We run restaurants and hotels, and our staff lose hours carrying dishes and room orders.
We want an enclosed indoor delivery robot with three trays that finds its own way. We will run and repair the fleet ourselves.

1. We need 1,200 a year. This is a middle-priced product: the purchase price matters, and so does the cost of each repair.
2. Each tray takes 15 kg, 45 kg in all. Each needs a flat area of at least 300 x 330 mm, and room for dishes 170 mm high.
3. Food is covered but visible. A waiter with one free hand can open the robot, and it must not drive while open.
4. Staff choose the destination standing at the robot. An emergency stop is within a standing person's reach.
5. It is at most 650 mm long, 520 mm wide and 1,400 mm high, weighs no more than 75 kg empty, and can turn round within a 750 mm circle.
6. Loaded, it drives at 1.2 m/s. From that speed it stops within 0.8 m without tipping, also if its power fails.
7. Our routes slope up to 3 degrees, with short ramps of 7 degrees, uneven tiles and door sills up to 20 mm high.
8. It runs 7 hours on a charge and docks unaided. Our docks have two sprung contacts, 106 mm apart and 64 mm above the floor, standing 15 mm proud of a flat face.
9. It notices people, chair legs and downward stairs ahead, and stops if either end touches something.
10. Spilled soup must not reach the electrics.
11. Our technicians change the battery and any wheel on site with hand tools, with the tray cabinet left standing.

**Design reasoning**

**Three full trays on a narrow base**

I estimate 66 kg empty, so 111 kg laden, or 1,089 N. A 3 degree slope pulls back with 57 N and a 7 degree ramp with 133 N; rolling at 2% adds 22 N. The trays are 372 x 400 mm at a pitch of 215 mm, which leaves 194 mm from a mat to the lip above.

A column behind the trays would add its depth to the length and carry each tray at least 200 mm from its middle. An arch with a leg on each side holds the top tray only 61 mm off its middle: 9 N m instead of 29. The legs cost width, 458 mm over their covers, which the limit allows. The arch leans back 12 degrees, so the head stands behind the wheel axis, away from the edge over which a hard stop would tip the body.

The arch is one bent steel tube, 40 x 20 x 3 mm. Pushed at 1 m, the laden robot tips over its rear castors at no more than 230 N (1,089 N x 0.21 m). That puts 230 x 0.79 / 2 = 91 N m into each leg at the deck, or about 32 MPa on a section modulus of 2,800 mm³. S235 yields at 235. That is the tube alone: its weld and the notched 6 mm foot plate carry the same moment, and their stress has still to be worked out.

**Turning in its own length, with grip at any load**

A drive axle at one end would put the other end about 490 mm from the turning centre, a circle of nearly a metre. So two driven wheels stand in the middle, steering by speed difference, with a castor near each corner.

Six wheels on a rigid frame would lift the drive wheels at every sill. Separately sprung drive wheels have another fault: springs set for 40% of the empty weight give only 24% of the laden weight, and a 7 degree ramp then needs a friction coefficient of 0.51 for the slope's pull alone. I use a rocker on each side, carrying the drive wheel behind its pivot and the front castor ahead. The pivot is 80 mm from the axle and 76 mm from the trailing castor wheel, so its load divides almost evenly. The drive wheels keep about two fifths of the weight, and the same ramp needs about 0.31.

With the front castor on a 20 mm sill the rocker tilts 7.4 degrees and the body 2.0 the same way, so 5.4 between them. With the drive wheel on a narrow sill the two tilt opposite ways, 9.3 degrees between them. Stopped at 7, the rocker would leave the front castor hanging about 8 mm clear, so its rubber buffers allow 7 degrees nose up and 9.6 nose down.

**Motors that leave room for the battery**

Only 26 mm lies between battery box and rocker, too little for an inboard gearmotor. Hub motors with 170 mm tyres need no reducer. Laden, each gives (57 + 22) / 2 x 0.085 = 3.4 N m on 3 degrees and 6.6 on 7 degrees, against 6 rated and 18 peak. At 810 degrees a second they reach 1.2 m/s only on tyres that are neither worn nor squashed.

The wheel stands 53 mm outside its milled aluminium rocker. About 220 N there makes 11.7 N m, or 530 N across bush centres 22 mm apart. With half the pivot load added, the harder pressed of the two 12 x 12 mm bronze bushes sees about 5 MPa, light duty for a slow swing.

**Stopping upright**

The driver brakes at 1.2 m/s², so 1.2² / 2.4 = 0.6 m. I estimate that the rear castors lift at 2.6 m/s² laden, or 1.9 with the load 50 mm toward the doors. A 3 degree descent brings the demand to 1.7. If power fails, relays put resistors across the motor phases. This saves a friction brake, but cannot hold a parked robot on a slope.

**Doors for an aisle**

One door would sweep about 400 mm into the aisle; two leaves sweep 206 mm each. Doors and panes are 4 mm acrylic, half the weight of glass. There are no handles: a press frees a magnetic catch, which pushes the leaf ajar. Switches in the catch prevent driving with a door open.

**Seeing chair legs and stairs**

The lidar looks through a slot at the door end, 128 mm above the floor, and a depth camera above it looks forward and up. Two floor sensors sit in the slot's mouth, dipped 16 degrees. The near edge of their third row looks 10.4 degrees down and meets the floor 135.5 / tan 10.4° = 740 mm ahead, which is 0.83 m before the front castor wheels. Only sonars measure range toward the spine, so the robot backs at 0.3 m/s at most. Contact strips cover both ends.

**Soup above, electrics below**

The battery hangs from the deck between the wheels, with the power board beneath it. The opening over it has a 4 mm kerb under an overhanging lid, and the rear top laps over the sloping front cover with a drip groove.

The dock meets two brass strips, 60 x 14 mm, 6 mm behind the bumper's face. The dock's contacts stand 15 mm proud, so they reach.

**Moulds, but no stamping dies**

At 1,200 a year, injection moulds for ABS covers and trays pay; stamping dies for so many steel shapes would not. Plates, bridges and tray carriers are therefore laser-cut and, where needed, bent on a brake. The covers lean or carry draft so that they leave the mould, and side-facing windows need slides. Panes are laser-cut, the wrapped ones bent hot. Motors, castors, hinges, catch, computers and sensors are bought.

**Leads through shafts and legs**

Motor cables, 6 mm thick, enter 7 mm bores in the wheel shafts. Head supply and stop lead climb inside the left leg, Ethernet and door lead inside the right. A thin lead runs on from the head's stop, through the crossbar, to the one on the lid. The crown's screws go through tabs outside the tube, away from these leads.

**Built upward, repaired from two sides**

Rockers and posts go on the floor plate, then bridges, power board and deck. Motors and castors follow from below, then the arch, its covers, the head and the tray carriers. Shims of 1 to 3 mm take up the welded arch's error. Battery, most base covers, trays and panes come last.

The battery lifts out once the lowest mat and tray, the loose lid and a two-screw clamp are off. A drive motor drops out below after four screws, a castor after four.

**Against the brief**

The model below lacks the faster wheels, brakes, moved pivots and castors, soft bumper, lid plug, ballast and stand named here, and they hold up its release.

- **Volume and price:** the processes suit 1,200 a year. Price and repair cost are not costed yet, and must be before release.
- **Trays:** met, with 344 x 372 mm flat between the rims and 194 mm of height. The 15 kg rating is to be proved by a load test.
- **Cover and opening:** met as drawn, with clear panes and leaves that open at a one-handed press. That the controller keeps the wheels still while a door is open is to be tested. The leaves stand 3.5 mm apart without a gasket, so this is a cover, not a seal.
- **Controls:** met, with a touch screen on the head and two stops. The one at 1.13 m is behind the head, where someone at the doors must reach round, so a second, sealed to IP65, stands on the lid behind the doors at 0.98 m.
- **Size:** met as drawn, at 572 x 462 x 1,270 mm, turning in about 640 mm. The 66 kg is to be weighed. Size, turning circle and weight are to be checked again with the soft bumper, moved castors, brakes and ballast named here.
- **Speed and stop:** 1.2 m/s isn't shown: 810 degrees a second give 1.202 m/s on a full 85 mm radius, and 0.2 mm of squash or wear takes that away. The wheels must turn faster, and whether the motors can on a nearly flat battery has to be worked out. The stop is met at 0.6 m by calculation. Without power I estimate 0.65 m on the level, with a peak of 1.8 m/s², close to the 1.9 at which the rear castors lift with the load forward: to be tested. Empty, the same resistors would brake at about 2.9 m/s², and nothing shows yet that the castors stay down. On a 3 degree slope this is missed: the robot creeps on at about 0.2 m/s. Spring-applied brakes that stop and hold it on 7 degrees, laden and with the ballast named below, must replace the resistors; stop and tipping have to be worked out, also empty, and room found for them at the hubs.
- **Slopes:** torque is met, on 7 degrees only for short spells. A quick stop down that ramp asks 2.4 m/s², so with the load forward the rear castors would lift. That part is missed. Pivots and front castors must move toward the doors; how far has to be worked out with grip, turning circle and the distance at which stairs are seen.
- **Sills:** suspension travel is enough for the castors, and for a drive wheel on a narrow 20 mm sill, with 9.6 degrees against 9.3. Climbing is to be tested, and so is driving over uneven tiles. A 75 mm castor wheel meets a 20 mm sill so steeply that it needs a push of 1.9 times its load, so it depends on a run-up, doors first. Sills are marked on the robot's map, and the controller never lets it back over them; if it is blocked there, it waits for staff. From a standstill it will not climb a sill, nor perhaps when slowed for people. That part is missed: can the buyer lay ramps at the sills?
- **Running time:** met by calculation; the average power is to be tested. Cells of 2.5 Ah would give 24 V x 30 Ah / 100 W = 7.2 h when new, and ageing would use up the margin. The battery therefore has cells of 3.5 Ah: at 80% capacity, 24 V x 42 Ah x 0.8 / 100 W = 8.1 h. For 7 hours that leaves 15 W on average to hold the new brakes open.
- **Docking:** the contact geometry is met; unaided docking is to be tested.
- **Detection:** to be tested. The strips report a touch but do not cushion it, so at full speed the robot pushes on while it brakes. The front needs a soft bumper and a lower speed near people, both set by measured contact force.
- **Spills:** to be tested with water. The lid over the battery has an open 24 mm finger hole, with only the tray 0.5 mm above it, so it needs a plug first.
- **Repairs:** met for the battery, with hand tools and the cabinet standing. The wheels need no more tools, but the robot must be raised for them, and that part is missed. The fleet needs a stand that keeps it from toppling; how it lifts and grips the robot has to be worked out.

One more weak spot remains: empty, a push of about 57 N at 1 m begins to lift the rear castors, by estimate. That is the price of a tall robot on a short base. It could fall on a child, so ballast must go in low at the rear, sized by push tests within the 75 kg.

design.py (build123d, millimetres) builds the pieces and their assembly, and ends with product, the parts list, where each made piece names the folder of its shop programs. Its other words: bodies: what moves as one, the first standing still; joins: how the copies of a body hold; joints: a tree, each at 0 in the pose drawn; holds_by: the pair that keeps a setting, or hand, or load; stops: copies that meet at the end of a range; rolls: how it runs on the floor; springs: their two ends; cables: drawn only; order: each copy with the way it comes from, and how far; show: about six seconds of the product at work; along: threaded on before the wire is fixed; carries: the load of its use; yearly: how many are made in a year; spec: the ratings, loads, sizes and flows of such a product; drives: what moves each axis; tools: tool points with their payload. Part 1 of 4:

FILE: design.py
"""Enclosed three-tray delivery robot. The doors face -y, the arch leans toward +y, the wheel axis lies over the origin."""
import math
from functools import cache

from build123d import *


# ---------------------------------------------------------------- mouldings in general
WALL = 3
SEAM = 0.5  # gap between two covers
CUP_BORE, CUP_WALL, CUP_FLOOR = 9, 2, 2.5  # screw wells
DRAFT = math.tan(math.radians(1))
LEAD_IN = 0.5
M3_CLEAR, M4_CLEAR, M5_CLEAR, M6_CLEAR = 3.4, 4.5, 5.5, 6.6
M6_CLOSE = 6.2
M4_SINK = 9  # countersink for ISO 10642
M3_CLINCH, M4_CLINCH, M6_CLINCH, M8_CLINCH = 4.2, 5.4, 8.7, 10.5  # holes for self-clinching fasteners
ST35_PILOT, ST35_CLEAR, ST42_PILOT = 2.8, 3.9, 3.4  # holes for tapping screws

# ---------------------------------------------------------------- base covers: rows of height, half width, half length, corner radius
SIDE_R, END_R = 3000, 1500  # sides and ends bulge on these radii
CLEARANCE = 34
FRONT_SKIRT = [(CLEARANCE, 230, 282, 113), (76, 229, 281, 112), (97, 228, 270, 107), (123, 227, 265, 104)]
REAR_SKIRT = [(CLEARANCE, 230, 282, 99), (76, 229, 281, 98), (174, 226, 271, 92)]
BAND = [(175, 226, 271, 92), (240, 225, 269, 91)]
FRONT_COVER = [(124, 226, 264, 103), (234, 219, 236, 88), (247, 190, 196, 60)]  # the upper two rows rise toward the arch
COVER_RISE, COVER_BLEND, SKIRT_BLEND, RIM_BLEND = 7, 8, 5, 2.5
FRONT_SKIRT_MOUTH, REAR_SKIRT_MOUTH, BAND_MOUTH = (194, 243, 45), (190, 224, 55), (188, 220, 50)  # inner edges of the flanges
FRONT_SKIRT_FLANGE_Y, REAR_SKIRT_FLANGE_Y, BAND_FLANGE_Y = -118, 115, 20
REAR_TOP_Z, REAR_TOP_INSET, REAR_TOP_FRONT, REAR_TOP_NOTCH_Y = BAND[-1][0] + WALL, 6, -95, 10
DRIP_GROOVE, DRIP_GROOVE_Y = (2, 1), REAR_TOP_FRONT + 4  # the rear top laps over the front cover, and sheds spills onto its slope
LIDAR_SLOT_Z, LIDAR_SLOT_END, LIDAR_SLOT_TAPER = 137, -150, 30
RECESS_W, RECESS_R, RECESS_Y, RECESS_Z, RECESS_TILT = 104, 14, -245, 181, 38  # the facet under the doors
EYE_W, EYE_H, EYE_UP = 58, 18, 18  # its oval window
REAR_EYE_W, REAR_EYE_H, REAR_EYE_Z = 40, 34, 210
WINDOW_T, WINDOW_LAP = 2, 4  # both windows are bonded behind their openings
LIGHT_W, LIGHT_H, LIGHT_D = 230, 9, 9
BUMPER_Z, BUMPER_H, BUMPER_T, BUMPER_FROM = 36, 12, 4, 130
FRONT_SKIRT_BOSSES, FRONT_SKIRT_WELLS, SKIRT_WELL_BORE = [(-30, -250), (30, -250)], [(-206, -130), (206, -130)], 12
SKIRT_POSTS = [(s * x, y) for s in (-1, 1) for x, y in ((203, 126), (110, 234))]  # the rear skirt is screwed up against them
SKIRT_POST_FLATS, SKIRT_POST_STUD, SKIRT_POST_THREAD = 7, 6, 8
SKIRT_TAB, SKIRT_PEG, SKIRT_FORK = (209.5, -55), (215, -69), 4.2  # a fork at each end of the rear skirt slides onto a peg under the spine's foot
PEG_D, PEG_L, PEG_OVERSIZE = 4, 45, 0.01  # a dowel pin, sold to m6 for an H7 hole
FRONT_COVER_WELLS = [(s * x, y) for s in (-1, 1) for x, y in ((110, -170), (150, -112))]
BAND_BOSSES = [(s * x, y) for s in (-1, 1) for x, y in ((196, 146), (88, 236))]  # screwed from below
REAR_TOP_WELLS = [(s * x, y) for s in (-1, 1) for x, y in ((142, -60), (110, 188))]
SERVICE, KERB_T, KERB_H = (248, 152), 2, 4  # the opening over the battery, under the lowest tray; its kerb keeps spills out
SERVICE_LID_T, FINGER_HOLE = 2, 24
SERVICE_LID = tuple(v + 2 * (KERB_T + SEAM + SERVICE_LID_T) for v in SERVICE)
SPRUE_PAD = (0, SERVICE_LID[1] / 2 + 10)

# ---------------------------------------------------------------- chassis
FLOOR_Z, FLOOR_T = 38, 5
FLOOR_TOP = FLOOR_Z + FLOOR_T
FLOOR_X, FLOOR_Y, TONGUE_X, TONGUE_Y, WHEEL_BAY_X, WHEEL_BAY_Y = 218, 114, 60, 264, 172, 87
FLOOR_FRONT = [(186, -104), (198, -140), (FLOOR_X, -140)]  # clears the front castors as they swivel and rock, and leaves the lidar's screws open from below
SHAFT_WAY_X, SHAFT_WAY_Y = 127, 28  # a notch in the floor lets a motor out downward
DECK_Z, DECK_T = 204, 4
DECK_TOP = DECK_Z + DECK_T
DECK_OUTLINE = [(140, -186), (210, -116), (210, 175), (140, 252)]
DECK_WINDOW, DECK_NOTCH, DECK_GROMMET, KEY_HOLE = (210, 152), (30, 40), (0, 120), 10
CASTOR_D, CASTOR_W, CASTOR_H, CASTOR_TRAIL = 75, 25, 100, 30
CASTOR_PLATE, CASTOR_BOLTS = (77, 67, 2.5), (61.5, 51.5)
FRONT_CASTOR, REAR_CASTOR = (134, -186), (140, 188)
BRIDGE_T, BRIDGE_R, BRIDGE_X, BRIDGE_FOOT_Y, BRIDGE_WEB_Y = 4, 4, 158, 71, 112
BRIDGE_TOP = CASTOR_H + BRIDGE_T
BRIDGE_OUTLINE = [(BRIDGE_X, BRIDGE_FOOT_Y), (BRIDGE_X, 126), (180, 146), (180, 248), (120, 248), (120, 268), (72, 268), (72, 232)]
LIDAR_BRIDGE_X, LIDAR_BRIDGE_END = 88, -257
BRIDGE_BOLTS, LIDAR_BRIDGE_BOLTS = [(x, 91) for x in (-140, -75, 75, 140)], [(-75, -91), (75, -91)]
BRIDGE_GROMMETS = [(-35, 73), (35, 73)]
GROMMET_HOLE, GROMMET_BORE, GROMMET_D, GROMMET_BARB, GROMMET_LIP = 16, 12, 20, 0.7, 2
POST_D, POST_THREAD = 16, 16
LONG_POSTS = [(x, y) for x in (-200, 200) for y in (-99, 99)]
SHORT_POSTS = [(s * x, y) for s in (-1, 1) for x, y in ((76, -138), (92, 138))]

# ---------------------------------------------------------------- drive wheels and suspension
# On each side a sprung rocker joins the drive wheel and the front castor, so that the drive wheels bear two fifths of the weight at any load.
# The body stands on the pivots and the rear castors. With 45 kg on the trays these lift at 2.6 m/s2, or at 1.9 with the load 50 mm toward the doors;
# the quick stop is 1.2 m/s2, and a 3 degree ramp adds 0.5.
WHEEL_D, WHEEL_W, TRACK = 170, 45, 392
AXLE_Z = WHEEL_D / 2
RIM_D, AIR_GAP_D, STACK_W, STATOR_SLOTS, ROTOR_POLES = 140, 113, 24, 27, 30
SHAFT_D, SHAFT_FLATS, SHAFT_BORE = 16, 12, 7
CLAMP_L, CLAMP_T, CLAMP_GAP, CLAMP_BOLTS, CLAMP_THREAD = 44, 8, 0.5, (14, 30), 14
SLOT_W, SLOT_D = SHAFT_D + 0.2, SHAFT_FLATS - CLAMP_GAP
ROCKER_X, ROCKER_W, ROCKER_H, ROCKER_SPAN, ROCKER_R = 143, 28, 40, (-135, 56), 4
ROCKER_Z = AXLE_Z + SHAFT_FLATS / 2 - SLOT_D
NOSE_Y, NOSE_H = -100, CASTOR_H - ROCKER_Z  # the castor's arm lies on this step
ARM_T, ARM_ROOT_W, ARM_NECK_Y, ARM_PAD, ARM_R = 8, 44, -120, (80, 70), 8
ARM_BOLTS = [(x, y) for x in (-7, 7) for y in (-128, -108)]
PIVOT_Y, PIVOT_Z, PIVOT_D, PIVOT_L, PIVOT_PLAY = -80, 106, 12, 55, 0.25
PIVOT_POST, PIVOT_POST_Y, PIVOT_POST_BOLTS = (10, 50), -73, 32  # the outer ones stand under the spine's feet
PIVOT_UNDERSIZE = 0.02  # ground to f6, for H7 holes
BUSH_D, BUSH_L, BUSH_FLANGE, BUSH_T = 18, 12, 24, 3
BUSH_OVERSIZE = 0.04  # sold to s7, for an H7 seat
PIVOT_POST_X = [ROCKER_X + s * (ROCKER_W / 2 + BUSH_T + PIVOT_PLAY + PIVOT_POST[0] / 2) for s in (-1, 1)]
PIVOT_POSTS = sorted((s * x, PIVOT_POST_Y) for s in (-1, 1) for x in PIVOT_POST_X)
BUFFER_D, BUFFER_H, BUFFER_STUD, BUFFER_Y, STOP_POST_L = 20, 20, 12, 46, 42  # one buffer under the rocker's tail and one over it; 7 degrees down take a castor over a 25 mm step, 9.6 up a drive wheel over a 20 mm sill
BUFFERS = [(-ROCKER_X, BUFFER_Y), (ROCKER_X, BUFFER_Y)]
SPRING_Y, SPRING_D, SPRING_WIRE, SPRING_COILS, SPRING_FREE, SPRING_POST_L = -44, 16, 2.5, 10, 47.5, 48  # 16 N/mm; one under each rocker and one over it hold it level
SPRING_POCKET, SPRING_POCKET_D = 4, SPRING_D + 1
SPRING_L = ROCKER_Z - FLOOR_TOP + SPRING_POCKET
SPRINGS = [(-ROCKER_X, SPRING_Y), (ROCKER_X, SPRING_Y)]

# ---------------------------------------------------------------- electrics
# The battery hangs in a box from the deck, right under the service lid; the power board lies below it on the floor plate.
BATTERY, BATTERY_GRIP = (200, 140, 100), (120, 44, 12)  # 7S12P pack of 18650 cells; its lifting strap lies in a recess
BATTERY_RECESS, BATTERY_SOCKET = (34, 16, 8), (-75, -52)  # its sockets face up
PAD, PAD_R, PAD_T, PAD_FITTED = (170, 70), 5, 6, 4
BOX_T, BOX_PLAY, BOX_FOOT, BOX_FOOT_W, BOX_LIP = 2, 1, 18, 68, 22
BOX_X, BOX_Y = BATTERY[0] / 2 + BOX_PLAY + BOX_T, BATTERY[1] / 2 + BOX_PLAY + BOX_T
BOX_TOP = DECK_TOP + BOX_T
BATTERY_Z = BOX_TOP - PAD_FITTED - BATTERY[2]
BOX_BOLT_X, BATTERY_CLAMP_T, BATTERY_CLAMP_EAR = 113, 3, 30
BOX_BOLTS, BATTERY_BOLTS = [(s * BOX_BOLT_X, y) for s in (-1, 1) for y in (-24, 24)], [(s * BOX_BOLT_X, 0) for s in (-1, 1)]
STANDOFF_H = 12
PCB_Z, PCB_T = FLOOR_Z + STANDOFF_H, 1.6
POWER_BOARD_SPAN, POWER_BOARD_W, POWER_BOARD_R = (-110, 74), 132, 3
POWER_BOARD_AT, POWER_BOARD_HOLES = (-sum(POWER_BOARD_SPAN) / 2, 0), [*((x, y) for x in (-104, -52, 52) for y in (-58, 58)), (58, 0)]
COMPUTER, COMPUTER_Y, COMPUTER_HOLES = (70, 100), -125, (58, 88)  # it hangs under the deck, behind the lidar
POWER_PLUGS = {"battery": (-33, -57), "drive": (-33, 57), "charge": (9, -28), "left brake": (-75, 49), "right brake": (-75, -49),
               "switch": (-3, 58), "rear bumper": (9, 59), "driver": (23, 59), "light": (37, 59), "head": (52, 30), "battery data": (52, -14),
               "left sonar": (67, 46), "right sonar": (67, 34), "rear left drop": (67, 22), "rear right drop": (67, 10), "front right drop": (67, -10), "front left drop": (67, -22), "computer": (66, -40),
               "front bumper": (-10, -59), "doors": (-1, -59), "stop": (11, -59), "left floor": (25, -59), "right floor": (39, -59)}
XT60_PITCH, XT30_PITCH = 7.2, 5
BRAKE_PEG_D, BRAKE_PEGS = 3, (16, 3)  # the locating pegs of a Mega-Fit socket: their pitch, and how far they stand off its middle
DRIVER, DRIVER_BASE, DRIVER_Y, DRIVER_HOLES = (150, 97, 31), 6, 180, (140, 60)
LIDAR_W, LIDAR_Y, LIDAR_HOLES = 70, -180, 56
DROP_SENSOR, DROP_HOLES, DROP_EYE = (36, 20, 13), 28, (16, 10)
FRONT_DROP, REAR_DROP = (68, -246), (96, 256)  # one looks straight down beyond each castor, outside the circle that its wheel sweeps
FLOOR_SENSOR, FLOOR_SENSOR_HOLES, FLOOR_SENSOR_THREAD = (30, 14, 8), 20, 5
FLOOR_EYE, FLOOR_EYE_Z, FLOOR_EYE_DIP, FLOOR_EYE_SPLAY = (92, -246), 135.5, 16, 10  # two look ahead and down from the mouth of the lidar's slot, just over its beam
SENSOR_BRACKET_TAB, SENSOR_BRACKET_END, SENSOR_BRACKET_BOLTS = (1, 46), 86, [(-8, 76), (8, 76)]
CAMERA, CAMERA_HOLES, CAMERA_BACK = (60, 20, 20), 30, 27
CAMERA_BRACKET_W, CAMERA_BRACKET_END, CAMERA_BRACKET_BOLT_Y = 46, -162, -172
REAR_CAMERA, REAR_CAMERA_Y, REAR_CAMERA_HOLES = (34, 20, 20), 241, 22
BRACKET_T = 2
PANEL_W, PANEL_Z, PANEL_H, PANEL_Y, PANEL_T = 180, 51, 57, 274, 4
PANEL_BRACKET_W, PANEL_BRACKET_H, PANEL_BRACKET_Y, PANEL_BOLT_X, PANEL_BOLT_Y, PANEL_BOLT_Z = 38, 28, 238, 10, 250, 61
CONTACT, CONTACT_X, CONTACT_Z, CONTACT_STUDS = (60, 14, 2), 53, 64, 40  # the dock's sprung plungers reach over the bumper strip
BUTTON_D, BUTTON_Z, BUTTON_L, BUMPER_LEAD = 22, 88, 30, (27, 39)
SONAR_D, SONAR_X, SONAR_Z, SONAR_L = 18, 68, 88, 17
RING_LUG_D, RING_LUG_T, RING_LUG_L, RING_LUG_SLEEVE, M4_NUT_H = 8, 0.75, 17, 4.3, 3.2
CLIP_W, CLIP_T, CLIP_REACH, WASHER_T = 10, 1.2, 8, 0.8  # nylon P-clips; the screw stands CLIP_REACH beside the cable
SPINE_CLIP, SPINE_CLIP_D = (143, -29), 8  # they keep the spine's leads off the wheels
MOTOR_CABLE_D = 6

# ---------------------------------------------------------------- arch: x across, y square to its plane, z along the legs
LEAN, ARCH_Y, ARCH_Z = 12, -42, 200
ARCH = Location((0, ARCH_Y, ARCH_Z), (-LEAN, 0, 0))
ARCH_HALF, LINER_HALF = 38, 36  # half depths of the white and the black shells
LINER_X, LINER_FOOT = 194.5, 23
LEG_X, LEG_BULGE, LEG_BEVEL, LEG_TOP, LEG_PARTING = 225, 4, 11, 640, 0.3
LEG_BOSSES = [(y, z) for y in (-26, 26) for z in (110, 350, 600)]
LEG_BOSS_D, LEG_BOSS_X, LEG_RIB = 7.5, 210, (30, 1.6)
CROWN = [(226, 600), (224, 783), (122, 853)]
CROWN_R, CROWN_TOP = (45, 30), CROWN[-1][1]
OPENING, OPENING_R = [(LINER_X, 590), (LINER_X, 753), (139, 790)], 40
SCOOP_Y, SCOOP_FOOT_Y, SCOOP_HALF, SCOOP_R = -7, -56, 76, 60
CHIN_Y, CHIN_Z, CHIN_HALF, CHIN_R = -88, 769, 100, 46
TONGUE_W, TONGUE_L, TONGUE_T = 24, 5, 1.4  # the crown's ends lodge in the leg covers
CROWN_BOLT, LINER_BOLT = (95, 26), (122, 834)  # the crown's screws pass behind the tube
CROWN_TAB, CROWN_TAB_T = (20, (0, 32.5)), 3  # width and span of the tabs that they go through
TUBE_W, TUBE_D, TUBE_WALL, TUBE_CORNER, TUBE_BEND = 20, 40, 3, 4, 60
TUBE_X, TUBE_FOOT, TUBE_SHOULDER, TUBE_TOP, TUBE_SLOPE = 210, 2, 760, 810, 35
TUBE_PEAK_X = TUBE_X - (TUBE_TOP - TUBE_SHOULDER) / math.tan(math.radians(TUBE_SLOPE))
TUBE_EXIT_D, TUBE_EXIT_X = GROMMET_HOLE, 13
DOOR_LEAD_X, DOOR_LEAD_HOLE = 80, 10  # the door switches' lead drops from the crossbar into the lid's hood
FOOT_X, FOOT_Y, FOOT_T, FOOT_BOLTS = (155, 220), (-76, -6), 6, [(165, -16), (184, -16), (184, -66)]  # a fourth screw goes into the outer pivot post
LUG = (8, 58, 25)  # tapped lugs on the tube; the welding jig holds them level by their holes

# ---------------------------------------------------------------- trays and cabinet
TRAY_Z, TRAY_PITCH, TRAY_W, TRAY_L, TRAY_R = 270, 215, 372, 400, 45
TRAY_RIM_W, TRAY_RIM_H, TRAY_RIMS = 14, 9, (234, 260)
MAT_T, MAT_LIP = 2.5, 8
LEVELS = [TRAY_Z + k * TRAY_PITCH for k in range(4)]  # three trays and the lid
CARRIER_X, CARRIER_Y, CARRIER_T, CARRIER_SIDE, CARRIER_LIP, CARRIER_BOLT_DROP = 190, (-155, 174), 2, 26, 15, 16
CARRIER_WINDOW, CARRIER_WINDOWS = (105, 100), [(x, y) for x in (-70, 70) for y in (-55, 72)]
LUG_PITCH = TRAY_PITCH * math.tan(math.radians(LEAN))
SHIM_H = 18
SHIM_T = TUBE_X - TUBE_W / 2 - LUG[0] - CARRIER_X
LUG_Y = [ARCH_Y + (z - CARRIER_BOLT_DROP - ARCH_Z) * math.tan(math.radians(LEAN)) for z in LEVELS]
LUG_Z = [(z - CARRIER_BOLT_DROP - ARCH_Z) / math.cos(math.radians(LEAN)) for z in LEVELS]
TRAY_BOLTS = [(x, y) for x in (-150, 150) for y in (-135, 150)]
FRONT_LID_BOLTS = [(x, y) for x in (-150, 150) for y in (-135, -20)]
REAR_LID_BOLTS = [(x, y) for x in (-176, 176) for y in (40, 150)]
PANE_T, PANE_R, PANE_Z, PANE_TOP, PANE_BOLT_Y = 4, 36, 244, 934, (-120, 160)
PANE_GAP = 2  # the panes end short of the legs, so neither their thickness nor the shims can jam them
PANE_CORNER = 3
CABINET_X, CABINET_FRONT, CABINET_BACK = CARRIER_X + PANE_T, -216, 214
PANE_CHAMFER = (895, 45)  # the panes' top corners clear the arch's shoulders from this height, over this length
DOOR_Z, DOOR_GAP, DOOR_SWING = 262, 3.5, 110  # both leaves can be pressed in 5 mm together before their edges meet
DOOR_MID = (DOOR_Z + PANE_TOP) / 2
HINGE_Y, HINGE_SPAN, HINGE_GAP = -154, 480, 2
HINGE_W, HINGE_L, HINGE_T, HINGE_KNUCKLE, HINGE_PIN, HINGE_HOLES = 40, 60, 3, 8, 4, (12.5, 20)
HINGE_PLATE, HINGE_PLATE_T = (18, HINGE_L), 3  # a tapped plate behind each leaf clamps the acrylic over its whole face
LID_X, LID_Y, LID_Z, LID_H, LID_R, LID_EDGE = 199, (-223, 13), PANE_TOP + 4, 20, 52, 5
LID_STOP = (80, -95)  # the second stop button, for someone at the doors
REAR_LID_Y, REAR_LID_H, REAR_LID_EDGE, LID_PILOT = 5, 15, 8, 14
HOOD, HOOD_R = [(LEVELS[3] + REAR_LID_H - WALL, 170, 72, 199), (954, 146, 90, 197)], 18  # height, half width, front and back
CATCH_W, CATCH_D, CATCH_BOLT_X, CATCH_BOLT_Z = 56, 30, 17, LID_Z + 8
STRIKE_W, STRIKE_H, STRIKE_T, STRIKE_R, STRIKE_GAP = 26, 15, 1.2, 1.2, 2.3
STRIKE_X, STRIKE_BOLTS = DOOR_GAP / 2 + 1 + STRIKE_W / 2, [(-7, -9), (7, -9)]

# ---------------------------------------------------------------- head: x across, y up the screen, z out of the screen's middle
HEAD_LEAN, HEAD_Y, HEAD_Z = 20, 62, 1123
HEAD = Location((0, HEAD_Y, HEAD_Z), (90 - HEAD_LEAN, 0, 0))
HEAD_W, HEAD_SPAN, HEAD_R, HEAD_D, HEAD_TAPER = 194, (-134, 156), 40, 60, 1.5
HEAD_BACK_T = 4
HEAD_INSIDE = HEAD_BACK_T - HEAD_D
BEZEL_D, BEZEL_RIM, GLASS_T = 5, 2.5, 2
SCREEN, LCD = (136, 218), (148, 228, 5)  # active area and module of a 10.1 inch panel
HEAD_EYE = (52, 137)
MIC_Z, MIC_PITCH, MIC_T, MIC_PORT = -10, 24, 3, (8, 7)  # four ports in the underside
SPEAKER_SLOT, SPEAKER_Y, SPEAKER_Z = (34, 6), 22, -40
PORT_COVER, PORT_COVER_R, PORT_COVER_GROOVE, SIDE_PORT_Y = (42, 26, 2), 5, (30, 3, 1), 62  # a rubber cover on the side of the head
SIDE_PORT, PORT_GRIP = (34, 16), 0.15  # its plug closes an opening in line with the main board's edge, for SIM card and service cable
SPEAKER_X, ANTENNA_AT = 84, (45, -90)
BEZEL_BOSSES, BEZEL_BOSS_Z = [(x, y) for x in (-81, 81) for y in (-90, 112)], -30
BACK_WELLS = [(x, y) for x in (-62, 62) for y in (-25, 105)]
HEAD_BOLTS = [(x, y) for x in (-13, 13) for y in (-35, 30)]
HEAD_PORT, HEAD_PORT_Y, HEAD_LEAD_X = (60, 26), 60, 20.5  # the head is plugged in here, under its back cover
MAIN_BOARD, MAIN_BOARD_Y, MAIN_BOARD_HOLES, MAIN_BOARD_Z = (100, 110), 80, (88, 98), -38
BACK_W, BACK_SPAN, BACK_R, BACK_D, BACK_TAPER, BACK_BLEND = 180, (-55, 149), 33, 14, 8, 9
NECK_W, NECK_D, NECK_TOP, NECK_CREST, NECK_FOOT, NECK_R = 78, 60, 75, 15, -120, 12
STOP_BUTTON_UP = 18  # the mushroom stands on the neck's slope, this far above its crest
STOP_D, STOP_COLLAR, STOP_HEAD, STOP_RISE, STOP_NUT, STOP_BARREL, STOP_DEEP, STOP_TAB = 16, (20, 5), (30, 14), 27, (20, 4), 9.5, 28, (2.8, 0.5, 6)  # 16 mm emergency stop, IEC 60947-5-5
POST_W, POST_T, POST_SPAN, POST_FOOT = 60, 3, (-45, 41), 14  # the head's bracket

LOW = (Align.CENTER, Align.CENTER, Align.MIN)
HIGH = (Align.CENTER, Align.CENTER, Align.MAX)
FAR = 1200
ACROSS = Plane.YZ.location  # for drawing on a side: x lies along y, y is up, and z points to the right
FRONTAL = Plane.XZ.location  # for drawing on the front: y is up, and z points toward the doors


# ================================================================ shared shapes
def grid(size, at=(0, 0)):
    return [(at[0] + i * size[0] / 2, at[1] + j * size[1] / 2) for i in (-1, 1) for j in (-1, 1)]


def both_sides(half):
    """An outline that is symmetric in x, from its right half."""
    return [*half, *((-x, y) for x, y in reversed(half))]


def block(x=(-FAR, FAR), y=(-FAR, FAR), z=(-FAR, FAR)):
    return Solid.make_box(x[1] - x[0], y[1] - y[0], z[1] - z[0], Plane((x[0], y[0], z[0])))


def rounded(points, radii):
    """A polygon with a radius at each corner (one for all, or a list)."""
    with BuildSketch() as outline:
        Polygon(*points, align=None)
        for point, r in zip(points, radii if isinstance(radii, (list, tuple)) else [radii] * len(points)):
            if r:
                fillet(outline.vertices().sort_by_distance((*point, 0))[0], r)
    face = outline.face()
    return face if face.normal_at().Z > 0 else -face


def plate(half, span, radii):
    """A rectangle, symmetric in x; radii: one for all corners, or those at the low and the high end."""
    low, high = radii if isinstance(radii, tuple) else (radii, radii)
    return rounded([(half, span[0]), (half, span[1]), (-half, span[1]), (-half, span[0])], [low, high, high, low])


def lofted(*sections):
    return Solid.make_loft([s.outer_wire() for s in sections], ruled=True)


def pin(at, z0, z1, d, draft=DRAFT):
    """A round boss or core pin along z, d across at z0, that grows by its draft toward z1."""
    return Solid.make_cone(d / 2, d / 2 + abs(z1 - z0) * draft, abs(z1 - z0), Plane((*at, z0), z_dir=(0, 0, z1 - z0)))


def well(at, floor, rim, t=0, d=CUP_BORE):
    """A screw well from its seat at floor to rim. t = 0 is the hollow, 1 the outside."""
    return pin(at, floor + math.copysign(CUP_FLOOR, rim - floor) * (1 - t), rim, d + 2 * CUP_WALL * t)


def rib(at, z0, z1, size):
    """A rib along z, of this size at z0, that grows by its draft toward z1."""
    return lofted(*(Pos(*at, z) * Face.make_rect(*(v + 2 * abs(z - z0) * DRAFT for v in size)) for z in (z0, z1)))


def bore(at, z0, z1, d):
    return Solid.make_cylinder(d / 2, abs(z1 - z0), Plane((*at, min(z0, z1))))


def strip(path, t, r):
    """The section of bent sheet, t thick about the middle line path, with inside radius r."""
    with BuildSketch() as section:
        with BuildLine():
            FilletPolyline(*path, radius=r + t / 2)
        trace(line_width=t)
    return section.sketch


def plan(a, b, r):
    """The base's outline from above: bulging sides and ends, joined by corner radii."""
    side, end = Vector(a - SIDE_R, 0), Vector(0, b - END_R)
    along, span = (end - side).normalized(), (end - side).length
    reach = ((SIDE_R - r) ** 2 - (END_R - r) ** 2 + span ** 2) / (2 * span)
    centre = side + along * reach + Vector(-along.Y, along.X) * math.sqrt((SIDE_R - r) ** 2 - reach ** 2)
    u, v = (centre - side).normalized(), (centre - end).normalized()
    quarter = [centre + u * r, centre + (u + v).normalized() * r, centre + v * r]
    ring = []
    for sx, sy, crest in ((1, 1, (0, b)), (-1, 1, (-a, 0)), (-1, -1, (0, -b)), (1, -1, (a, 0))):
        ring += [Vector(sx * p.X, sy * p.Y) for p in quarter[::sx * sy]] + [Vector(*crest)]
    return Face(Wire([Edge.make_three_point_arc(ring[k], ring[k + 1], ring[(k + 2) % 16]) for k in range(0, 16, 2)]))


def hull(rows, t=0, below=0, above=0):
    """The body through rows, t inside their outline, and run on below and above. It is blended through its inner rows."""
    def run_on(near, far, dz):
        return tuple(n + (f - n) * dz / (far[0] - near[0]) for n, f in zip(near, far))

    def level(z, a, b, r):
        return Pos(0, 0, z) * plan(a - t, b - t, r - t)
    start, slices = run_on(rows[0], rows[1], -below), []
    for under, row, over in zip(rows, rows[1:], rows[2:]):
        low, high = run_on(row, under, -SKIRT_BLEND), run_on(row, over, SKIRT_BLEND)
        middle = tuple((u + 2 * v + w) / 4 for u, v, w in zip(low, row, high))
        slices += [lofted(level(*start), level(*low)), Solid.make_loft([level(*r).outer_wire() for r in (low, middle, high)])]
        start = high
    return lofted(level(*start), level(*run_on(rows[-1], rows[-2], above))) + slices


def blended(body, z, r):
    """The body with its level edges at the height z rounded."""
    return body.fillet(r, body.edges().filter_by_position(Axis.Z, z - 0.01, z + 0.01))


def ahead(gap):
    """All that lies on the door side of the arch's front plane, moved back by gap. The base covers part there."""
    return ARCH * block(y=(-FAR, gap - ARCH_HALF))


# ================================================================ base covers
def make_front_skirt():
    top = FRONT_SKIRT[-1][0]
    with BuildPart() as skirt:
        add(blended(hull(FRONT_SKIRT), top, RIM_BLEND))
        add(hull(FRONT_SKIRT, WALL, 1, -WALL), mode=Mode.SUBTRACT)
        extrude(Pos(0, 0, top) * plan(*FRONT_SKIRT_MOUTH), -2 * WALL, mode=Mode.SUBTRACT)
        add(open_sides(FRONT_SKIRT, (FRONT_SKIRT_FLANGE_Y, FAR)), mode=Mode.SUBTRACT)  # the posts stand here
        add(ahead(-SEAM), mode=Mode.INTERSECT)
        add(lead_notch(-1), mode=Mode.SUBTRACT)
        add([well(p, FLOOR_TOP, top, 1, SKIRT_WELL_BORE) for p in FRONT_SKIRT_WELLS])
        add([well(p, FLOOR_TOP, top, 0, SKIRT_WELL_BORE) for p in FRONT_SKIRT_WELLS], mode=Mode.SUBTRACT)
        add([bore(p, FLOOR_TOP, top, M4_CLEAR) for p in FRONT_SKIRT_WELLS], mode=Mode.SUBTRACT)
        add([pin(p, BRIDGE_TOP, top - WALL, 8) for p in FRONT_SKIRT_BOSSES])
        add([pin(p, top - WALL, BRIDGE_TOP, ST42_PILOT - 0.2, DRAFT / 2) for p in FRONT_SKIRT_BOSSES], mode=Mode.SUBTRACT)
    return skirt.part


def lead_notch(end):
    """A bumper strip's lead is laid into the rim of the front (-1) or the rear (1) skirt here, behind the strip."""
    section = rounded(both_sides([(2.2, CLEARANCE - 1), (2, BUMPER_LEAD[1] + 2)]), [0, 1, 1, 0])
    return Solid.extrude(Plane.XZ.offset(end * (8 - FRONT_SKIRT[0][2])) * Pos(-end * BUMPER_LEAD[0], 0) * section, (0, 12 * end, 0))


def open_sides(rows, span):
    """Takes a cover's top flange away over this span of y."""
    z, *outline = rows[-1]
    return Solid.extrude(Pos(0, 0, z - WALL - 0.1) * plan(*(v - WALL - 0.3 for v in outline)), (0, 0, 2 * WALL)) & block(y=span)


def panel_opening(reach):
    """The service panel's window in the rear skirt; the sill below it backs the bumper strip."""
    with BuildPart() as window:
        with BuildSketch(Plane((0, PANEL_Y - 6, PANEL_Z + PANEL_H / 2), (-1, 0, 0), (0, 1, 0))):
            RectangleRounded(PANEL_W + 2 * SEAM, PANEL_H + 2 * SEAM, 6 + SEAM)
        extrude(amount=reach, taper=-1)
    return window.part


def skirt_forks():
    """The slots, flared toward the front, that take the pegs."""
    (x, y), half = SKIRT_PEG, SKIRT_FORK / 2
    slot = rounded(both_sides([(half + 1.5, -20), (half, -6), (half, half + 1)]), [0, 0, 2, 2, 0, 0])
    return [Solid.extrude(Pos(s * x, y, REAR_SKIRT[-1][0] + 1) * slot, (0, 0, -WALL - 2)) for s in (-1, 1)]


def make_rear_skirt():
    """Slides on from behind, under the band, and is screwed from below."""
    top, (tab_x, tab_y) = REAR_SKIRT[-1][0], SKIRT_TAB
    with BuildPart() as skirt:
        add(hull(REAR_SKIRT))
        add(hull(REAR_SKIRT, WALL, 1, -WALL), mode=Mode.SUBTRACT)
        extrude(Pos(0, 0, top) * plan(*REAR_SKIRT_MOUTH), -2 * WALL, mode=Mode.SUBTRACT)
        add(open_sides(REAR_SKIRT, (tab_y, REAR_SKIRT_FLANGE_Y)), mode=Mode.SUBTRACT)  # the wheels rise here
        add([block((-tab_x, tab_x), (-FAR, 0)), ahead(0), panel_opening(20), lead_notch(1), *skirt_forks()], mode=Mode.SUBTRACT)
        add([bore(p, top - WALL, top, M4_CLEAR) for p in SKIRT_POSTS], mode=Mode.SUBTRACT)
    return skirt.part


FACET = Plane((0, RECESS_Y, RECESS_Z), (1, 0, 0), (0, -math.cos(math.radians(RECESS_TILT)), math.sin(math.radians(RECESS_TILT))))
EYE = FACET.location * Pos(0, EYE_UP)


def front_cover_body(t):
    """The front cover's skin, or what lies t inside it."""
    (z0, *foot), (z1, *crease), (z2, *top) = FRONT_COVER
    body = lofted(Pos(0, 0, z0 - t / WALL) * plan(*(v - t for v in foot)),
                  Location((0, 0, z1 - 0.7 * t), (COVER_RISE, 0, 0)) * plan(*(v - 0.85 * t for v in crease)),
                  Location((0, 0, z2 - t), (COVER_RISE, 0, 0)) * plan(*(v - 0.2 * t for v in top)))
    crease_plane = Plane(Location((0, 0, z1 - 0.7 * t), (COVER_RISE, 0, 0)))
    body = body.fillet(COVER_BLEND - t, [e for e in body.edges() if abs(crease_plane.to_local_coords(e @ 0.5).Z) < 0.01])
    cheeks = rounded(both_sides([(RECESS_W / 2 + t, RECESS_Z - 1 - 2 * t), (RECESS_W / 2 + 6 + t, RECESS_Z + 60)]), [RECESS_R + t, 0, 0, RECESS_R + t])
    return body - (Solid.extrude(Plane.XZ.offset(150) * cheeks, (0, -150, 0)) & FACET.location * block(z=(-t, FAR)))


def lidar_slot():
    foot = FRONT_COVER[0][0]
    section = rounded([(-320, foot - 5), (LIDAR_SLOT_END, foot - 5), (LIDAR_SLOT_END, foot), (LIDAR_SLOT_END - LIDAR_SLOT_TAPER, LIDAR_SLOT_Z), (-320, LIDAR_SLOT_Z)], [0, 0, 0, 30, 0])
    return Solid.extrude(Plane.YZ.offset(-300) * section, (600, 0, 0))


def eye_opening(reach):
    """The oval window's opening, drawn level toward the front."""
    def oval(grown):
        with BuildSketch() as outline:
            SlotOverall(EYE_W + grown, EYE_H + grown)
        return outline.face()
    return lofted(*(Pos(0, -y) * EYE * oval(2 * y * DRAFT) for y in (-2 * WALL, reach)))


def make_front_cover():
    skin = front_cover_body(0)
    with BuildPart() as cover:
        add(skin)
        add(front_cover_body(WALL) - [well(p, DECK_TOP, 260, 1) for p in FRONT_COVER_WELLS], mode=Mode.SUBTRACT)
        add(ahead(-SEAM), mode=Mode.INTERSECT)
        add([lidar_slot(), eye_opening(WALL)], mode=Mode.SUBTRACT)
        add([well(p, DECK_TOP, 260) for p in FRONT_COVER_WELLS], mode=Mode.SUBTRACT)
        add([bore(p, DECK_TOP, 260, M4_CLEAR) for p in FRONT_COVER_WELLS], mode=Mode.SUBTRACT)
    return cover.part


def make_front_window():
    with BuildPart() as window:
        with BuildSketch():
            RectangleRounded(EYE_W + 14, EYE_H + 2 * WINDOW_LAP, 5)
        extrude(amount=WINDOW_T)
    return window.part


def light_notch():
    return block((-LIGHT_W / 2 - SEAM, LIGHT_W / 2 + SEAM), (240, 320), (BAND[0][0] - 5, REAR_SKIRT[-1][0] + LIGHT_H + SEAM))


def rear_eye_opening(reach):
    section = plate(REAR_EYE_W / 2, (REAR_EYE_Z - REAR_EYE_H / 2, REAR_EYE_Z + REAR_EYE_H / 2), 3)
    return Solid.extrude(Plane.XZ.offset(-BAND[0][2] + 8) * section, (0, reach, 0))


def make_band():
    """The white band that carries the arch's line round the spine side. It slides on from behind, under the rear top."""
    top = BAND[-1][0]
    with BuildPart() as band:
        add(blended(hull(BAND), top, RIM_BLEND))
        add(hull(BAND, WALL, 1, -WALL), mode=Mode.SUBTRACT)
        extrude(Pos(0, 0, top) * plan(*BAND_MOUTH), -2 * WALL, mode=Mode.SUBTRACT)
        add(open_sides(BAND, (-FAR, BAND_FLANGE_Y)), mode=Mode.SUBTRACT)  # the legs pass here
        add([ahead(0), light_notch(), rear_eye_opening(12)], mode=Mode.SUBTRACT)
        add([pin(p, DECK_TOP, top - WALL, 8) for p in BAND_BOSSES])
        add([pin(p, top - WALL, DECK_TOP, ST42_PILOT - 0.3, DRAFT / 2) for p in BAND_BOSSES], mode=Mode.SUBTRACT)
    return band.part


def make_rear_window():
    with BuildPart() as window:
        with BuildSketch():
            RectangleRounded(REAR_EYE_W + 2 * WINDOW_LAP, REAR_EYE_H + 2 * WINDOW_LAP, 5)
        extrude(amount=WINDOW_T)
    return window.part


def drip_groove():
    (wide, deep), under = DRIP_GROOVE, REAR_TOP_Z - WALL
    return block((WALL - CARRIER_X, CARRIER_X - WALL), (DRIP_GROOVE_Y - wide / 2, DRIP_GROOVE_Y + wide / 2), (under - 1, under + deep))


def make_rear_top():
    z, *outline = BAND[1]
    with BuildPart() as top:
        extrude(Pos(0, 0, REAR_TOP_Z) * plan(*(v - REAR_TOP_INSET for v in outline)), -WALL)
        add(block(y=(-FAR, REAR_TOP_FRONT)), mode=Mode.SUBTRACT)
        add([block(sorted((s * (CARRIER_X - SEAM), s * FAR)), (-FAR, REAR_TOP_NOTCH_Y)) for s in (-1, 1)], mode=Mode.SUBTRACT)
        add(drip_groove(), mode=Mode.SUBTRACT)
        add([well(p, DECK_TOP, REAR_TOP_Z, 1) for p in REAR_TOP_WELLS])
        add([well(p, DECK_TOP, REAR_TOP_Z) for p in REAR_TOP_WELLS], mode=Mode.SUBTRACT)
        add([bore(p, DECK_TOP, REAR_TOP_Z, M4_CLEAR) for p in REAR_TOP_WELLS], mode=Mode.SUBTRACT)
        with BuildSketch(Plane.XY.offset(REAR_TOP_Z)):
            RectangleRounded(SERVICE[0] + 2 * KERB_T, SERVICE[1] + 2 * KERB_T, 8 + KERB_T)
            with Locations(SPRUE_PAD):
                Circle(5)
        extrude(amount=KERB_H, taper=1)
        add(pin(SPRUE_PAD, REAR_TOP_Z + KERB_H - WALL, REAR_TOP_Z - WALL, 4.5), mode=Mode.SUBTRACT)
        with BuildSketch(Plane.XY.offset(REAR_TOP_Z - WALL)):
            RectangleRounded(*SERVICE, 8)
        extrude(amount=WALL + KERB_H, taper=-1, mode=Mode.SUBTRACT)
    return top.part


def pan(half, span, side, lip, t):
    """An upturned pan of sheet with open corners, its top at z = 0; its sides and its end lips reach so far down."""
    (y0, y1), x = span, half - t / 2
    sides = strip([(-x, -side), (-x, -t / 2), (x, -t / 2), (x, -side)], t, t)
    lips = strip([(y0 + t / 2, -lip), (y0 + t / 2, -t / 2), (y1 - t / 2, -t / 2), (y1 - t / 2, -lip)], t, t)
    with BuildPart() as bent:
        extrude(Plane.XZ.offset(-(y0 + y1) / 2) * sides, (y1 - y0) / 2 - 3 * t, both=True)
        extrude(Plane.YZ * lips, half - 3 * t, both=True)
    return bent.part


def make_service_lid():
    """Stands over the kerb and fills the bottom carrier's window, so that it props the tray, which keeps it down."""
    (wide, long), high = SERVICE_LID, TRAY_Z - SEAM - REAR_TOP_Z
    with BuildPart() as cover:
        add(pan(wide / 2, (-long / 2, long / 2), high, high, SERVICE_LID_T))
        Hole(FINGER_HOLE / 2)
    return cover.part


# ================================================================ chassis
def drilled(points, d):
    """Round holes in the sketch that is being drawn."""
    with Locations(*points):
        Circle(d / 2, mode=Mode.SUBTRACT)


FLOOR_SCREWS = [(-PANEL_BOLT_X, PANEL_BOLT_Y), (PANEL_BOLT_X, PANEL_BOLT_Y)]
FLOOR_TAPPED = [*FLOOR_SCREWS, *FRONT_SKIRT_WELLS]
PIVOT_POST_SCREWS = [(x, y + s * PIVOT_POST_BOLTS / 2) for x, y in PIVOT_POSTS for s in (-1, 1)]
FOOT_POST_SCREWS = [PIVOT_POST_SCREWS[1], PIVOT_POST_SCREWS[-1]]
POWER_STANDOFFS = [(POWER_BOARD_AT[0] + x, y) for x, y in POWER_BOARD_HOLES]
COMPUTER_STANDOFFS = grid(COMPUTER_HOLES[::-1], (0, COMPUTER_Y))
FRONT_DROPS, REAR_DROPS = ([(-x, y), (x, y)] for x, y in (FRONT_DROP, REAR_DROP))
DROPS = REAR_DROPS + FRONT_DROPS
DROP_SCREWS = [(x + s * DROP_HOLES / 2, y) for x, y in DROPS for s in (-1, 1)]


def make_floor_plate():
    bay = [(SHAFT_WAY_X, SHAFT_WAY_Y), (WHEEL_BAY_X, SHAFT_WAY_Y), (WHEEL_BAY_X, WHEEL_BAY_Y), (FLOOR_X, WHEEL_BAY_Y)]
    half = [*FLOOR_FRONT, *((x, -y) for x, y in reversed(bay)), *bay, (FLOOR_X, FLOOR_Y), (TONGUE_X, FLOOR_Y), (TONGUE_X, TONGUE_Y)]
    with BuildPart() as floor:
        with BuildSketch():
            add(rounded(both_sides(half), 5))
            drilled([*LONG_POSTS, *PIVOT_POST_SCREWS, *BRIDGE_BOLTS, *LIDAR_BRIDGE_BOLTS], M6_CLEAR)
            drilled(POWER_STANDOFFS, M3_CLINCH)
            drilled(SPRINGS, 6)
            drilled(FLOOR_TAPPED, 4)
        extrude(amount=FLOOR_T)
    return floor.part


DRIVER_SCREWS = grid(DRIVER_HOLES, (0, DRIVER_Y))
LIDAR_SCREWS = grid((LIDAR_HOLES, LIDAR_HOLES), (0, LIDAR_Y))
CASTORS = [(s * x, y) for s in (-1, 1) for x, y in (FRONT_CASTOR, REAR_CASTOR)]
REAR_CASTOR_SCREWS = [p for c in CASTORS[1::2] for p in grid(CASTOR_BOLTS, c)]


def bridge_bar(end):
    """A Z of plate at the front (-1) or the rear (1), before it is cut to its outline."""
    low, web, high = FLOOR_TOP + BRIDGE_T / 2, end * (BRIDGE_WEB_Y + BRIDGE_T / 2), CASTOR_H + BRIDGE_T / 2
    section = strip([(end * BRIDGE_FOOT_Y, low), (web, low), (web, high), (end * 300, high)], BRIDGE_T, BRIDGE_R)
    with BuildPart() as bar:
        extrude(Plane.YZ * section, 250, both=True)
        with BuildSketch(Plane.XZ.offset(-web)):
            with Locations(*BRIDGE_GROMMETS):
                Circle(GROMMET_HOLE / 2)
        extrude(amount=BRIDGE_T, both=True, mode=Mode.SUBTRACT)
    return bar.part


def make_castor_bridge():
    """Stands over the rear castors, and carries the wheel driver and the rear drop sensors."""
    radii = [6, 4, 6, 14, 4, 6, 6, 4]
    outline = rounded(both_sides(BRIDGE_OUTLINE), radii + radii[::-1])
    with BuildPart() as bridge:
        add(bridge_bar(1))
        with BuildSketch():
            add(outline)
            drilled(BRIDGE_BOLTS, M6_CLINCH)
            drilled(SHORT_POSTS[1::2], M6_CLEAR)
            drilled(REAR_CASTOR_SCREWS, M8_CLINCH)
            drilled(DROP_SCREWS[:4], M3_CLEAR)
            drilled(DRIVER_SCREWS, M4_CLEAR)
            drilled(SKIRT_POSTS[1::2] + BAND_BOSSES[1::2], KEY_HOLE)  # a key reaches the screws of rear skirt and band
            with Locations(*REAR_DROPS):
                SlotOverall(*DROP_EYE, mode=Mode.SUBTRACT)
        extrude(amount=BRIDGE_TOP + 1, mode=Mode.INTERSECT)
    return bridge.part


def make_lidar_bridge():
    """Stands between the front castors, and carries the lidar, the front drop sensors and the front skirt."""
    outline = plate(LIDAR_BRIDGE_X, (LIDAR_BRIDGE_END, -BRIDGE_FOOT_Y), 6)
    with BuildPart() as bridge:
        add(bridge_bar(-1))
        with BuildSketch():
            add(outline)
            drilled(LIDAR_BRIDGE_BOLTS, M6_CLINCH)
            drilled(SHORT_POSTS[::2], M6_CLEAR)
            drilled(FRONT_SKIRT_BOSSES, M4_CLEAR)
            drilled(LIDAR_SCREWS + DROP_SCREWS[4:], M3_CLEAR)
            with Locations(*FRONT_DROPS):
                SlotOverall(*DROP_EYE, mode=Mode.SUBTRACT)
        extrude(amount=BRIDGE_TOP + 1, mode=Mode.INTERSECT)
    return bridge.part


FLOOR_EYES = [Location((s * FLOOR_EYE[0], FLOOR_EYE[1], 0), (0, 0, s * FLOOR_EYE_SPLAY)) for s in (-1, 1)]
FLOOR_EYE_AIM = Location((0, 0, FLOOR_EYE_Z), (FLOOR_EYE_DIP, 0, 0))  # the sensor looks along -y from this origin
SENSOR_SEAT = FLOOR_EYE_AIM * Pos(0, FLOOR_SENSOR[1] / 2, FLOOR_SENSOR[2] / 2)
SENSOR_BRACKET_SCREWS = [tuple((eye * Pos(*p)).position)[:2] for eye in FLOOR_EYES for p in SENSOR_BRACKET_BOLTS]
CAMERA_BRACKET_BOLTS = [(s * CAMERA_HOLES / 2, CAMERA_BRACKET_BOLT_Y) for s in (-1, 1)]
REAR_CAMERA_SCREWS = [(s * REAR_CAMERA_HOLES / 2, REAR_CAMERA_Y) for s in (-1, 1)]
DRIVER_PLUGS = {name: (30 * k - 45, DRIVER_Y + 8 - DRIVER[1] / 2) for k, name in enumerate(("left", "supply", "can", "right"))}
GUTTER_Y = (BOX_Y + BRIDGE_WEB_Y) / 2  # between the battery and a bridge, where cables drop
LANE_X = BOX_X + 6  # beside the battery's box


def motor_clip(side):
    """Under the deck, half way from the driver's plug to the gutter."""
    plug, gutter = Vector(DRIVER_PLUGS["right" if side > 0 else "left"]), Vector(side * LANE_X, GUTTER_Y)
    return Plane((plug + gutter) / 2 + Vector(0, 0, DECK_Z), (gutter - plug).cross(Vector(0, 0, side)), (0, 0, -1)).location


CLIPS = [*((Plane((s * SPINE_CLIP[0], SPINE_CLIP[1], DECK_Z), (0, 1, 0), (0, 0, -1)).location, SPINE_CLIP_D) for s in (-1, 1)), *((motor_clip(s), MOTOR_CABLE_D) for s in (-1, 1))]

CLIP_SCREWS = [tuple((place * Pos(d / 2 + CLIP_REACH, 0)).position)[:2] for place, d in CLIPS]
DECK_TAPPED = [*FRONT_COVER_WELLS, *REAR_TOP_WELLS, *SKIRT_POSTS, *BOX_BOLTS, *BATTERY_BOLTS, *CAMERA_BRACKET_BOLTS, *SENSOR_BRACKET_SCREWS, *CLIP_SCREWS]
FOOT_NUTS = [(s * x, y) for s in (-1, 1) for x, y in FOOT_BOLTS]


def tube_cut(z0, z1, play):
    """From and to in y of a cut-out that the leaning tube passes between two heights."""
    slope, half = math.tan(math.radians(LEAN)), TUBE_D / 2 / math.cos(math.radians(LEAN))
    return ARCH_Y + (z0 - ARCH_Z) * slope - half - play, ARCH_Y + (z1 - ARCH_Z) * slope + half + play


def make_deck():
    (y0, y1), edge, inner = tube_cut(DECK_Z, DECK_TOP, 2), DECK_OUTLINE[1][0], TUBE_X - TUBE_W / 2 - 2
    half = [*DECK_OUTLINE[:2], (edge, y0), (inner, y0), (inner, y1), (edge, y1), *DECK_OUTLINE[2:]]
    radii = [30, 20, 2, 2, 2, 2, 30, 30]
    with BuildPart() as deck:
        with BuildSketch():
            add(rounded(both_sides(half), radii + radii[::-1]))
            drilled([*LONG_POSTS, *SHORT_POSTS, *PIVOT_POST_SCREWS, *BUFFERS, *SPRINGS], M6_CLEAR)
            drilled(FOOT_NUTS, M6_CLINCH)
            drilled(COMPUTER_STANDOFFS, M3_CLINCH)
            drilled(BAND_BOSSES, M4_CLEAR)
            drilled(REAR_CAMERA_SCREWS, M3_CLEAR)
            drilled(DECK_TAPPED, 4)
            drilled([DECK_GROMMET], GROMMET_HOLE)
            RectangleRounded(*DECK_WINDOW, 5, mode=Mode.SUBTRACT)  # the battery's box hangs here
            with Locations((BATTERY_SOCKET[0], -DECK_WINDOW[1] / 2)):  # the battery's leads rise here
                RectangleRounded(*DECK_NOTCH, 5, mode=Mode.SUBTRACT)
        extrude(amount=DECK_T)
    return deck.part


def pillar(d, length):
    """A round bar tapped M6 at both ends."""
    with BuildPart() as bar:
        Cylinder(d / 2, length, align=LOW)
        chamfer(bar.edges().filter_by(GeomType.CIRCLE), LEAD_IN)
        for z, way in ((0, 1), (length, -1)):
            add([bore((0, 0), z, z + way * POST_THREAD, 6), bore((0, 0), z, z + way * (POST_THREAD + 4), 5)], mode=Mode.SUBTRACT)
    return bar.part


def make_long_post():
    return pillar(POST_D, DECK_Z - FLOOR_TOP)


def make_short_post():
    return pillar(POST_D, DECK_Z - BRIDGE_TOP)


def make_stop_post():
    return pillar(POST_D, STOP_POST_L)


def make_spring_post():
    return pillar(POST_D, SPRING_POST_L)


def make_pivot_post():
    """Flat bar from floor to deck; a set screw holds the pivot pin in its reamed hole."""
    (t, w), length, seat = PIVOT_POST, DECK_Z - FLOOR_TOP, (PIVOT_Y - PIVOT_POST_Y, PIVOT_Z - FLOOR_TOP)
    with BuildPart() as post:
        Box(t, w, length, align=LOW)
        add(ACROSS * bore(seat, -t, t, PIVOT_D), mode=Mode.SUBTRACT)
        chamfer(post.edges().filter_by(GeomType.CIRCLE), LEAD_IN)
        add(FRONTAL * bore((0, seat[1]), -seat[0], w / 2, 6), mode=Mode.SUBTRACT)
        for z, way in ((0, 1), (length, -1)):
            for y in (-PIVOT_POST_BOLTS / 2, PIVOT_POST_BOLTS / 2):
                add([bore((0, y), z, z + way * POST_THREAD, 6), bore((0, y), z, z + way * (POST_THREAD + 4), 5)], mode=Mode.SUBTRACT)
    return post.part


def make_rocker():
    """It stands on the motor shaft's upper flat, and the clamp plate bears on the lower one. Its underside is at z = 0, the shaft at y = 0."""
    outline = plate(ROCKER_W / 2, ROCKER_SPAN, ROCKER_R)
    with BuildPart() as rocker:
        extrude(outline, ROCKER_H)
        add(block(y=(-FAR, NOSE_Y), z=(NOSE_H, FAR)), mode=Mode.SUBTRACT)
        Box(ROCKER_W, SLOT_W, SLOT_D, align=LOW, mode=Mode.SUBTRACT)
        add(ACROSS * bore((PIVOT_Y, PIVOT_Z - ROCKER_Z), -ROCKER_W, ROCKER_W, BUSH_D), mode=Mode.SUBTRACT)
        chamfer(rocker.edges().filter_by(GeomType.CIRCLE).sort_by(SortBy.RADIUS)[-2:], LEAD_IN)
        for points, d, core in ((grid(CLAMP_BOLTS), 5, 4.2), ([(0, BUFFER_Y)], 6, 5)):
            add([hole for p in points for hole in (bore(p, 0, CLAMP_THREAD, d), bore(p, 0, CLAMP_THREAD + 3, core))], mode=Mode.SUBTRACT)
        add([bore(p, 0, NOSE_H, 5) for p in ARM_BOLTS], mode=Mode.SUBTRACT)
        add([bore((0, SPRING_Y), z, z + SPRING_POCKET, SPRING_POCKET_D) for z in (0, ROCKER_H - SPRING_POCKET)], mode=Mode.SUBTRACT)
    return rocker.part


def make_rocker_spring():
    """One end sits in a pocket of the rocker, the other round a screw's head. It is pressed in 7 mm, and moves up to 4.6 one way and 6.4 the other."""
    return ring(SPRING_D, SPRING_D - 2 * SPRING_WIRE, SPRING_L)


ARM_CASTOR = (FRONT_CASTOR[0] - ROCKER_X, FRONT_CASTOR[1])


def make_castor_arm():
    """The right one, about its middle plane; turned over, it is the left one."""
    (x, y), (a, b), root, heel = ARM_CASTOR, (v / 2 for v in ARM_PAD), ARM_ROOT_W / 2, NOSE_Y - 1
    outline = rounded([(root, heel), (-root, heel), (-root, ARM_NECK_Y), (x - a, y + b), (x - a, y - b), (x + a, y - b), (x + a, y + b), (root, ARM_NECK_Y)], ARM_R)
    with BuildPart() as arm:
        with BuildSketch():
            add(outline)
            drilled(ARM_BOLTS, M5_CLEAR)
            drilled(grid(CASTOR_BOLTS, ARM_CASTOR), 8)
        extrude(amount=ARM_T / 2, both=True)
    return arm.part


def make_clamp_plate():
    with BuildPart() as clamp:
        with BuildSketch():
            RectangleRounded(ROCKER_W, CLAMP_L, 3)
            drilled(grid(CLAMP_BOLTS), M5_CLEAR)
        extrude(amount=CLAMP_T)
    return clamp.part


def rocked(y, z, stop):
    """The angle at which the rocker's point (y, z) comes to the height stop."""
    reach, rise = y - PIVOT_Y, z - PIVOT_Z
    return math.degrees(math.asin((stop - PIVOT_Z) / math.hypot(reach, rise)) - math.atan2(rise, reach))


DROOP = rocked(BUFFER_Y + BUFFER_D / 2, ROCKER_Z - BUFFER_H, FLOOR_TOP)
BUMP = rocked(ROCKER_SPAN[1], ROCKER_Z + ROCKER_H, DECK_Z - STOP_POST_L - BUFFER_H)


def ring(outer, inner, h):
    with BuildPart() as part:
        with BuildSketch():
            Circle(outer / 2)
            Circle(inner / 2, mode=Mode.SUBTRACT)
        extrude(amount=h)
    return part.part


def make_battery_box():
    """A trough that hangs in the deck's window by two flanges; it lifts out to free the power board."""
    low, leg, high, toe, lip = BATTERY_Z - BOX_T / 2, BOX_X - BOX_T / 2, BOX_TOP - BOX_T / 2, BOX_X + BOX_FOOT, BATTERY_Z - BOX_T + BOX_LIP
    trough = strip([(-toe, high), (-leg, high), (-leg, low), (leg, low), (leg, high), (toe, high)], BOX_T, BOX_T)
    lips = strip([(BOX_T / 2 - BOX_Y, lip), (BOX_T / 2 - BOX_Y, low), (BOX_Y - BOX_T / 2, low), (BOX_Y - BOX_T / 2, lip)], BOX_T, BOX_T)
    with BuildPart() as box:
        extrude(Plane.XZ * trough, BOX_Y - 3 * BOX_T, both=True)
        add([block(y=sorted((s * BOX_FOOT_W / 2, s * FAR)), z=(BOX_TOP - 3 * BOX_T, FAR)) for s in (-1, 1)], mode=Mode.SUBTRACT)
        extrude(Plane.YZ * lips, BOX_X - 3 * BOX_T, both=True)
        add([bore(p, DECK_TOP, BOX_TOP, M4_CLEAR) for p in BOX_BOLTS + BATTERY_BOLTS], mode=Mode.SUBTRACT)
    return box.part


def make_battery_clamp():
    """Lies on the box's flanges, between their screws, and holds the battery down through the foam pad."""
    with BuildPart() as clamp:
        with BuildSketch():
            RectangleRounded(PAD[0] + 2, PAD[1] + 2, PAD_R + 1)
            RectangleRounded(2 * (BOX_X + BOX_FOOT), BATTERY_CLAMP_EAR, PAD_R)
            drilled(BATTERY_BOLTS, M4_CLEAR)
        extrude(amount=BATTERY_CLAMP_T)
    return clamp.part


def make_battery_pad():
    with BuildPart() as pad:
        with BuildSketch():
            RectangleRounded(*PAD, PAD_R)
        extrude(amount=PAD_T)  # the battery squeezes it by a third
    return pad.part


def make_power_board():
    brake_x, brake_y = POWER_PLUGS["left brake"]
    with BuildPart() as board:
        with BuildSketch():
            with Locations((-POWER_BOARD_AT[0], 0)):
                RectangleRounded(POWER_BOARD_SPAN[1] - POWER_BOARD_SPAN[0], POWER_BOARD_W, POWER_BOARD_R)
            drilled(POWER_BOARD_HOLES, 3.2)
            drilled(grid((BRAKE_PEGS[0], 2 * (brake_y - BRAKE_PEGS[1])), (brake_x, 0)), BRAKE_PEG_D)
        extrude(amount=PCB_T)
    return board.part


def make_camera_bracket():
    tip, mid = EYE * Pos(0, -CAMERA[1] / 2, -CAMERA_BACK - BRACKET_T / 2), DECK_Z - BRACKET_T / 2
    knee = tip.position.Y + (mid - tip.position.Z) * math.tan(math.radians(RECESS_TILT))
    section = strip([(tip.position.Y, tip.position.Z), (knee, mid), (CAMERA_BRACKET_END, mid)], BRACKET_T, BRACKET_T)
    with BuildPart() as bracket:
        extrude(Plane.YZ * section, CAMERA_BRACKET_W / 2, both=True)
        add([bore(p, DECK_Z - BRACKET_T, DECK_Z, M4_CLEAR) for p in CAMERA_BRACKET_BOLTS], mode=Mode.SUBTRACT)
        add([EYE * bore((s * CAMERA_HOLES / 2, 0), -CAMERA_BACK - BRACKET_T - 1, 1 - CAMERA_BACK, M3_CLEAR) for s in (-1, 1)], mode=Mode.SUBTRACT)
    return bracket.part
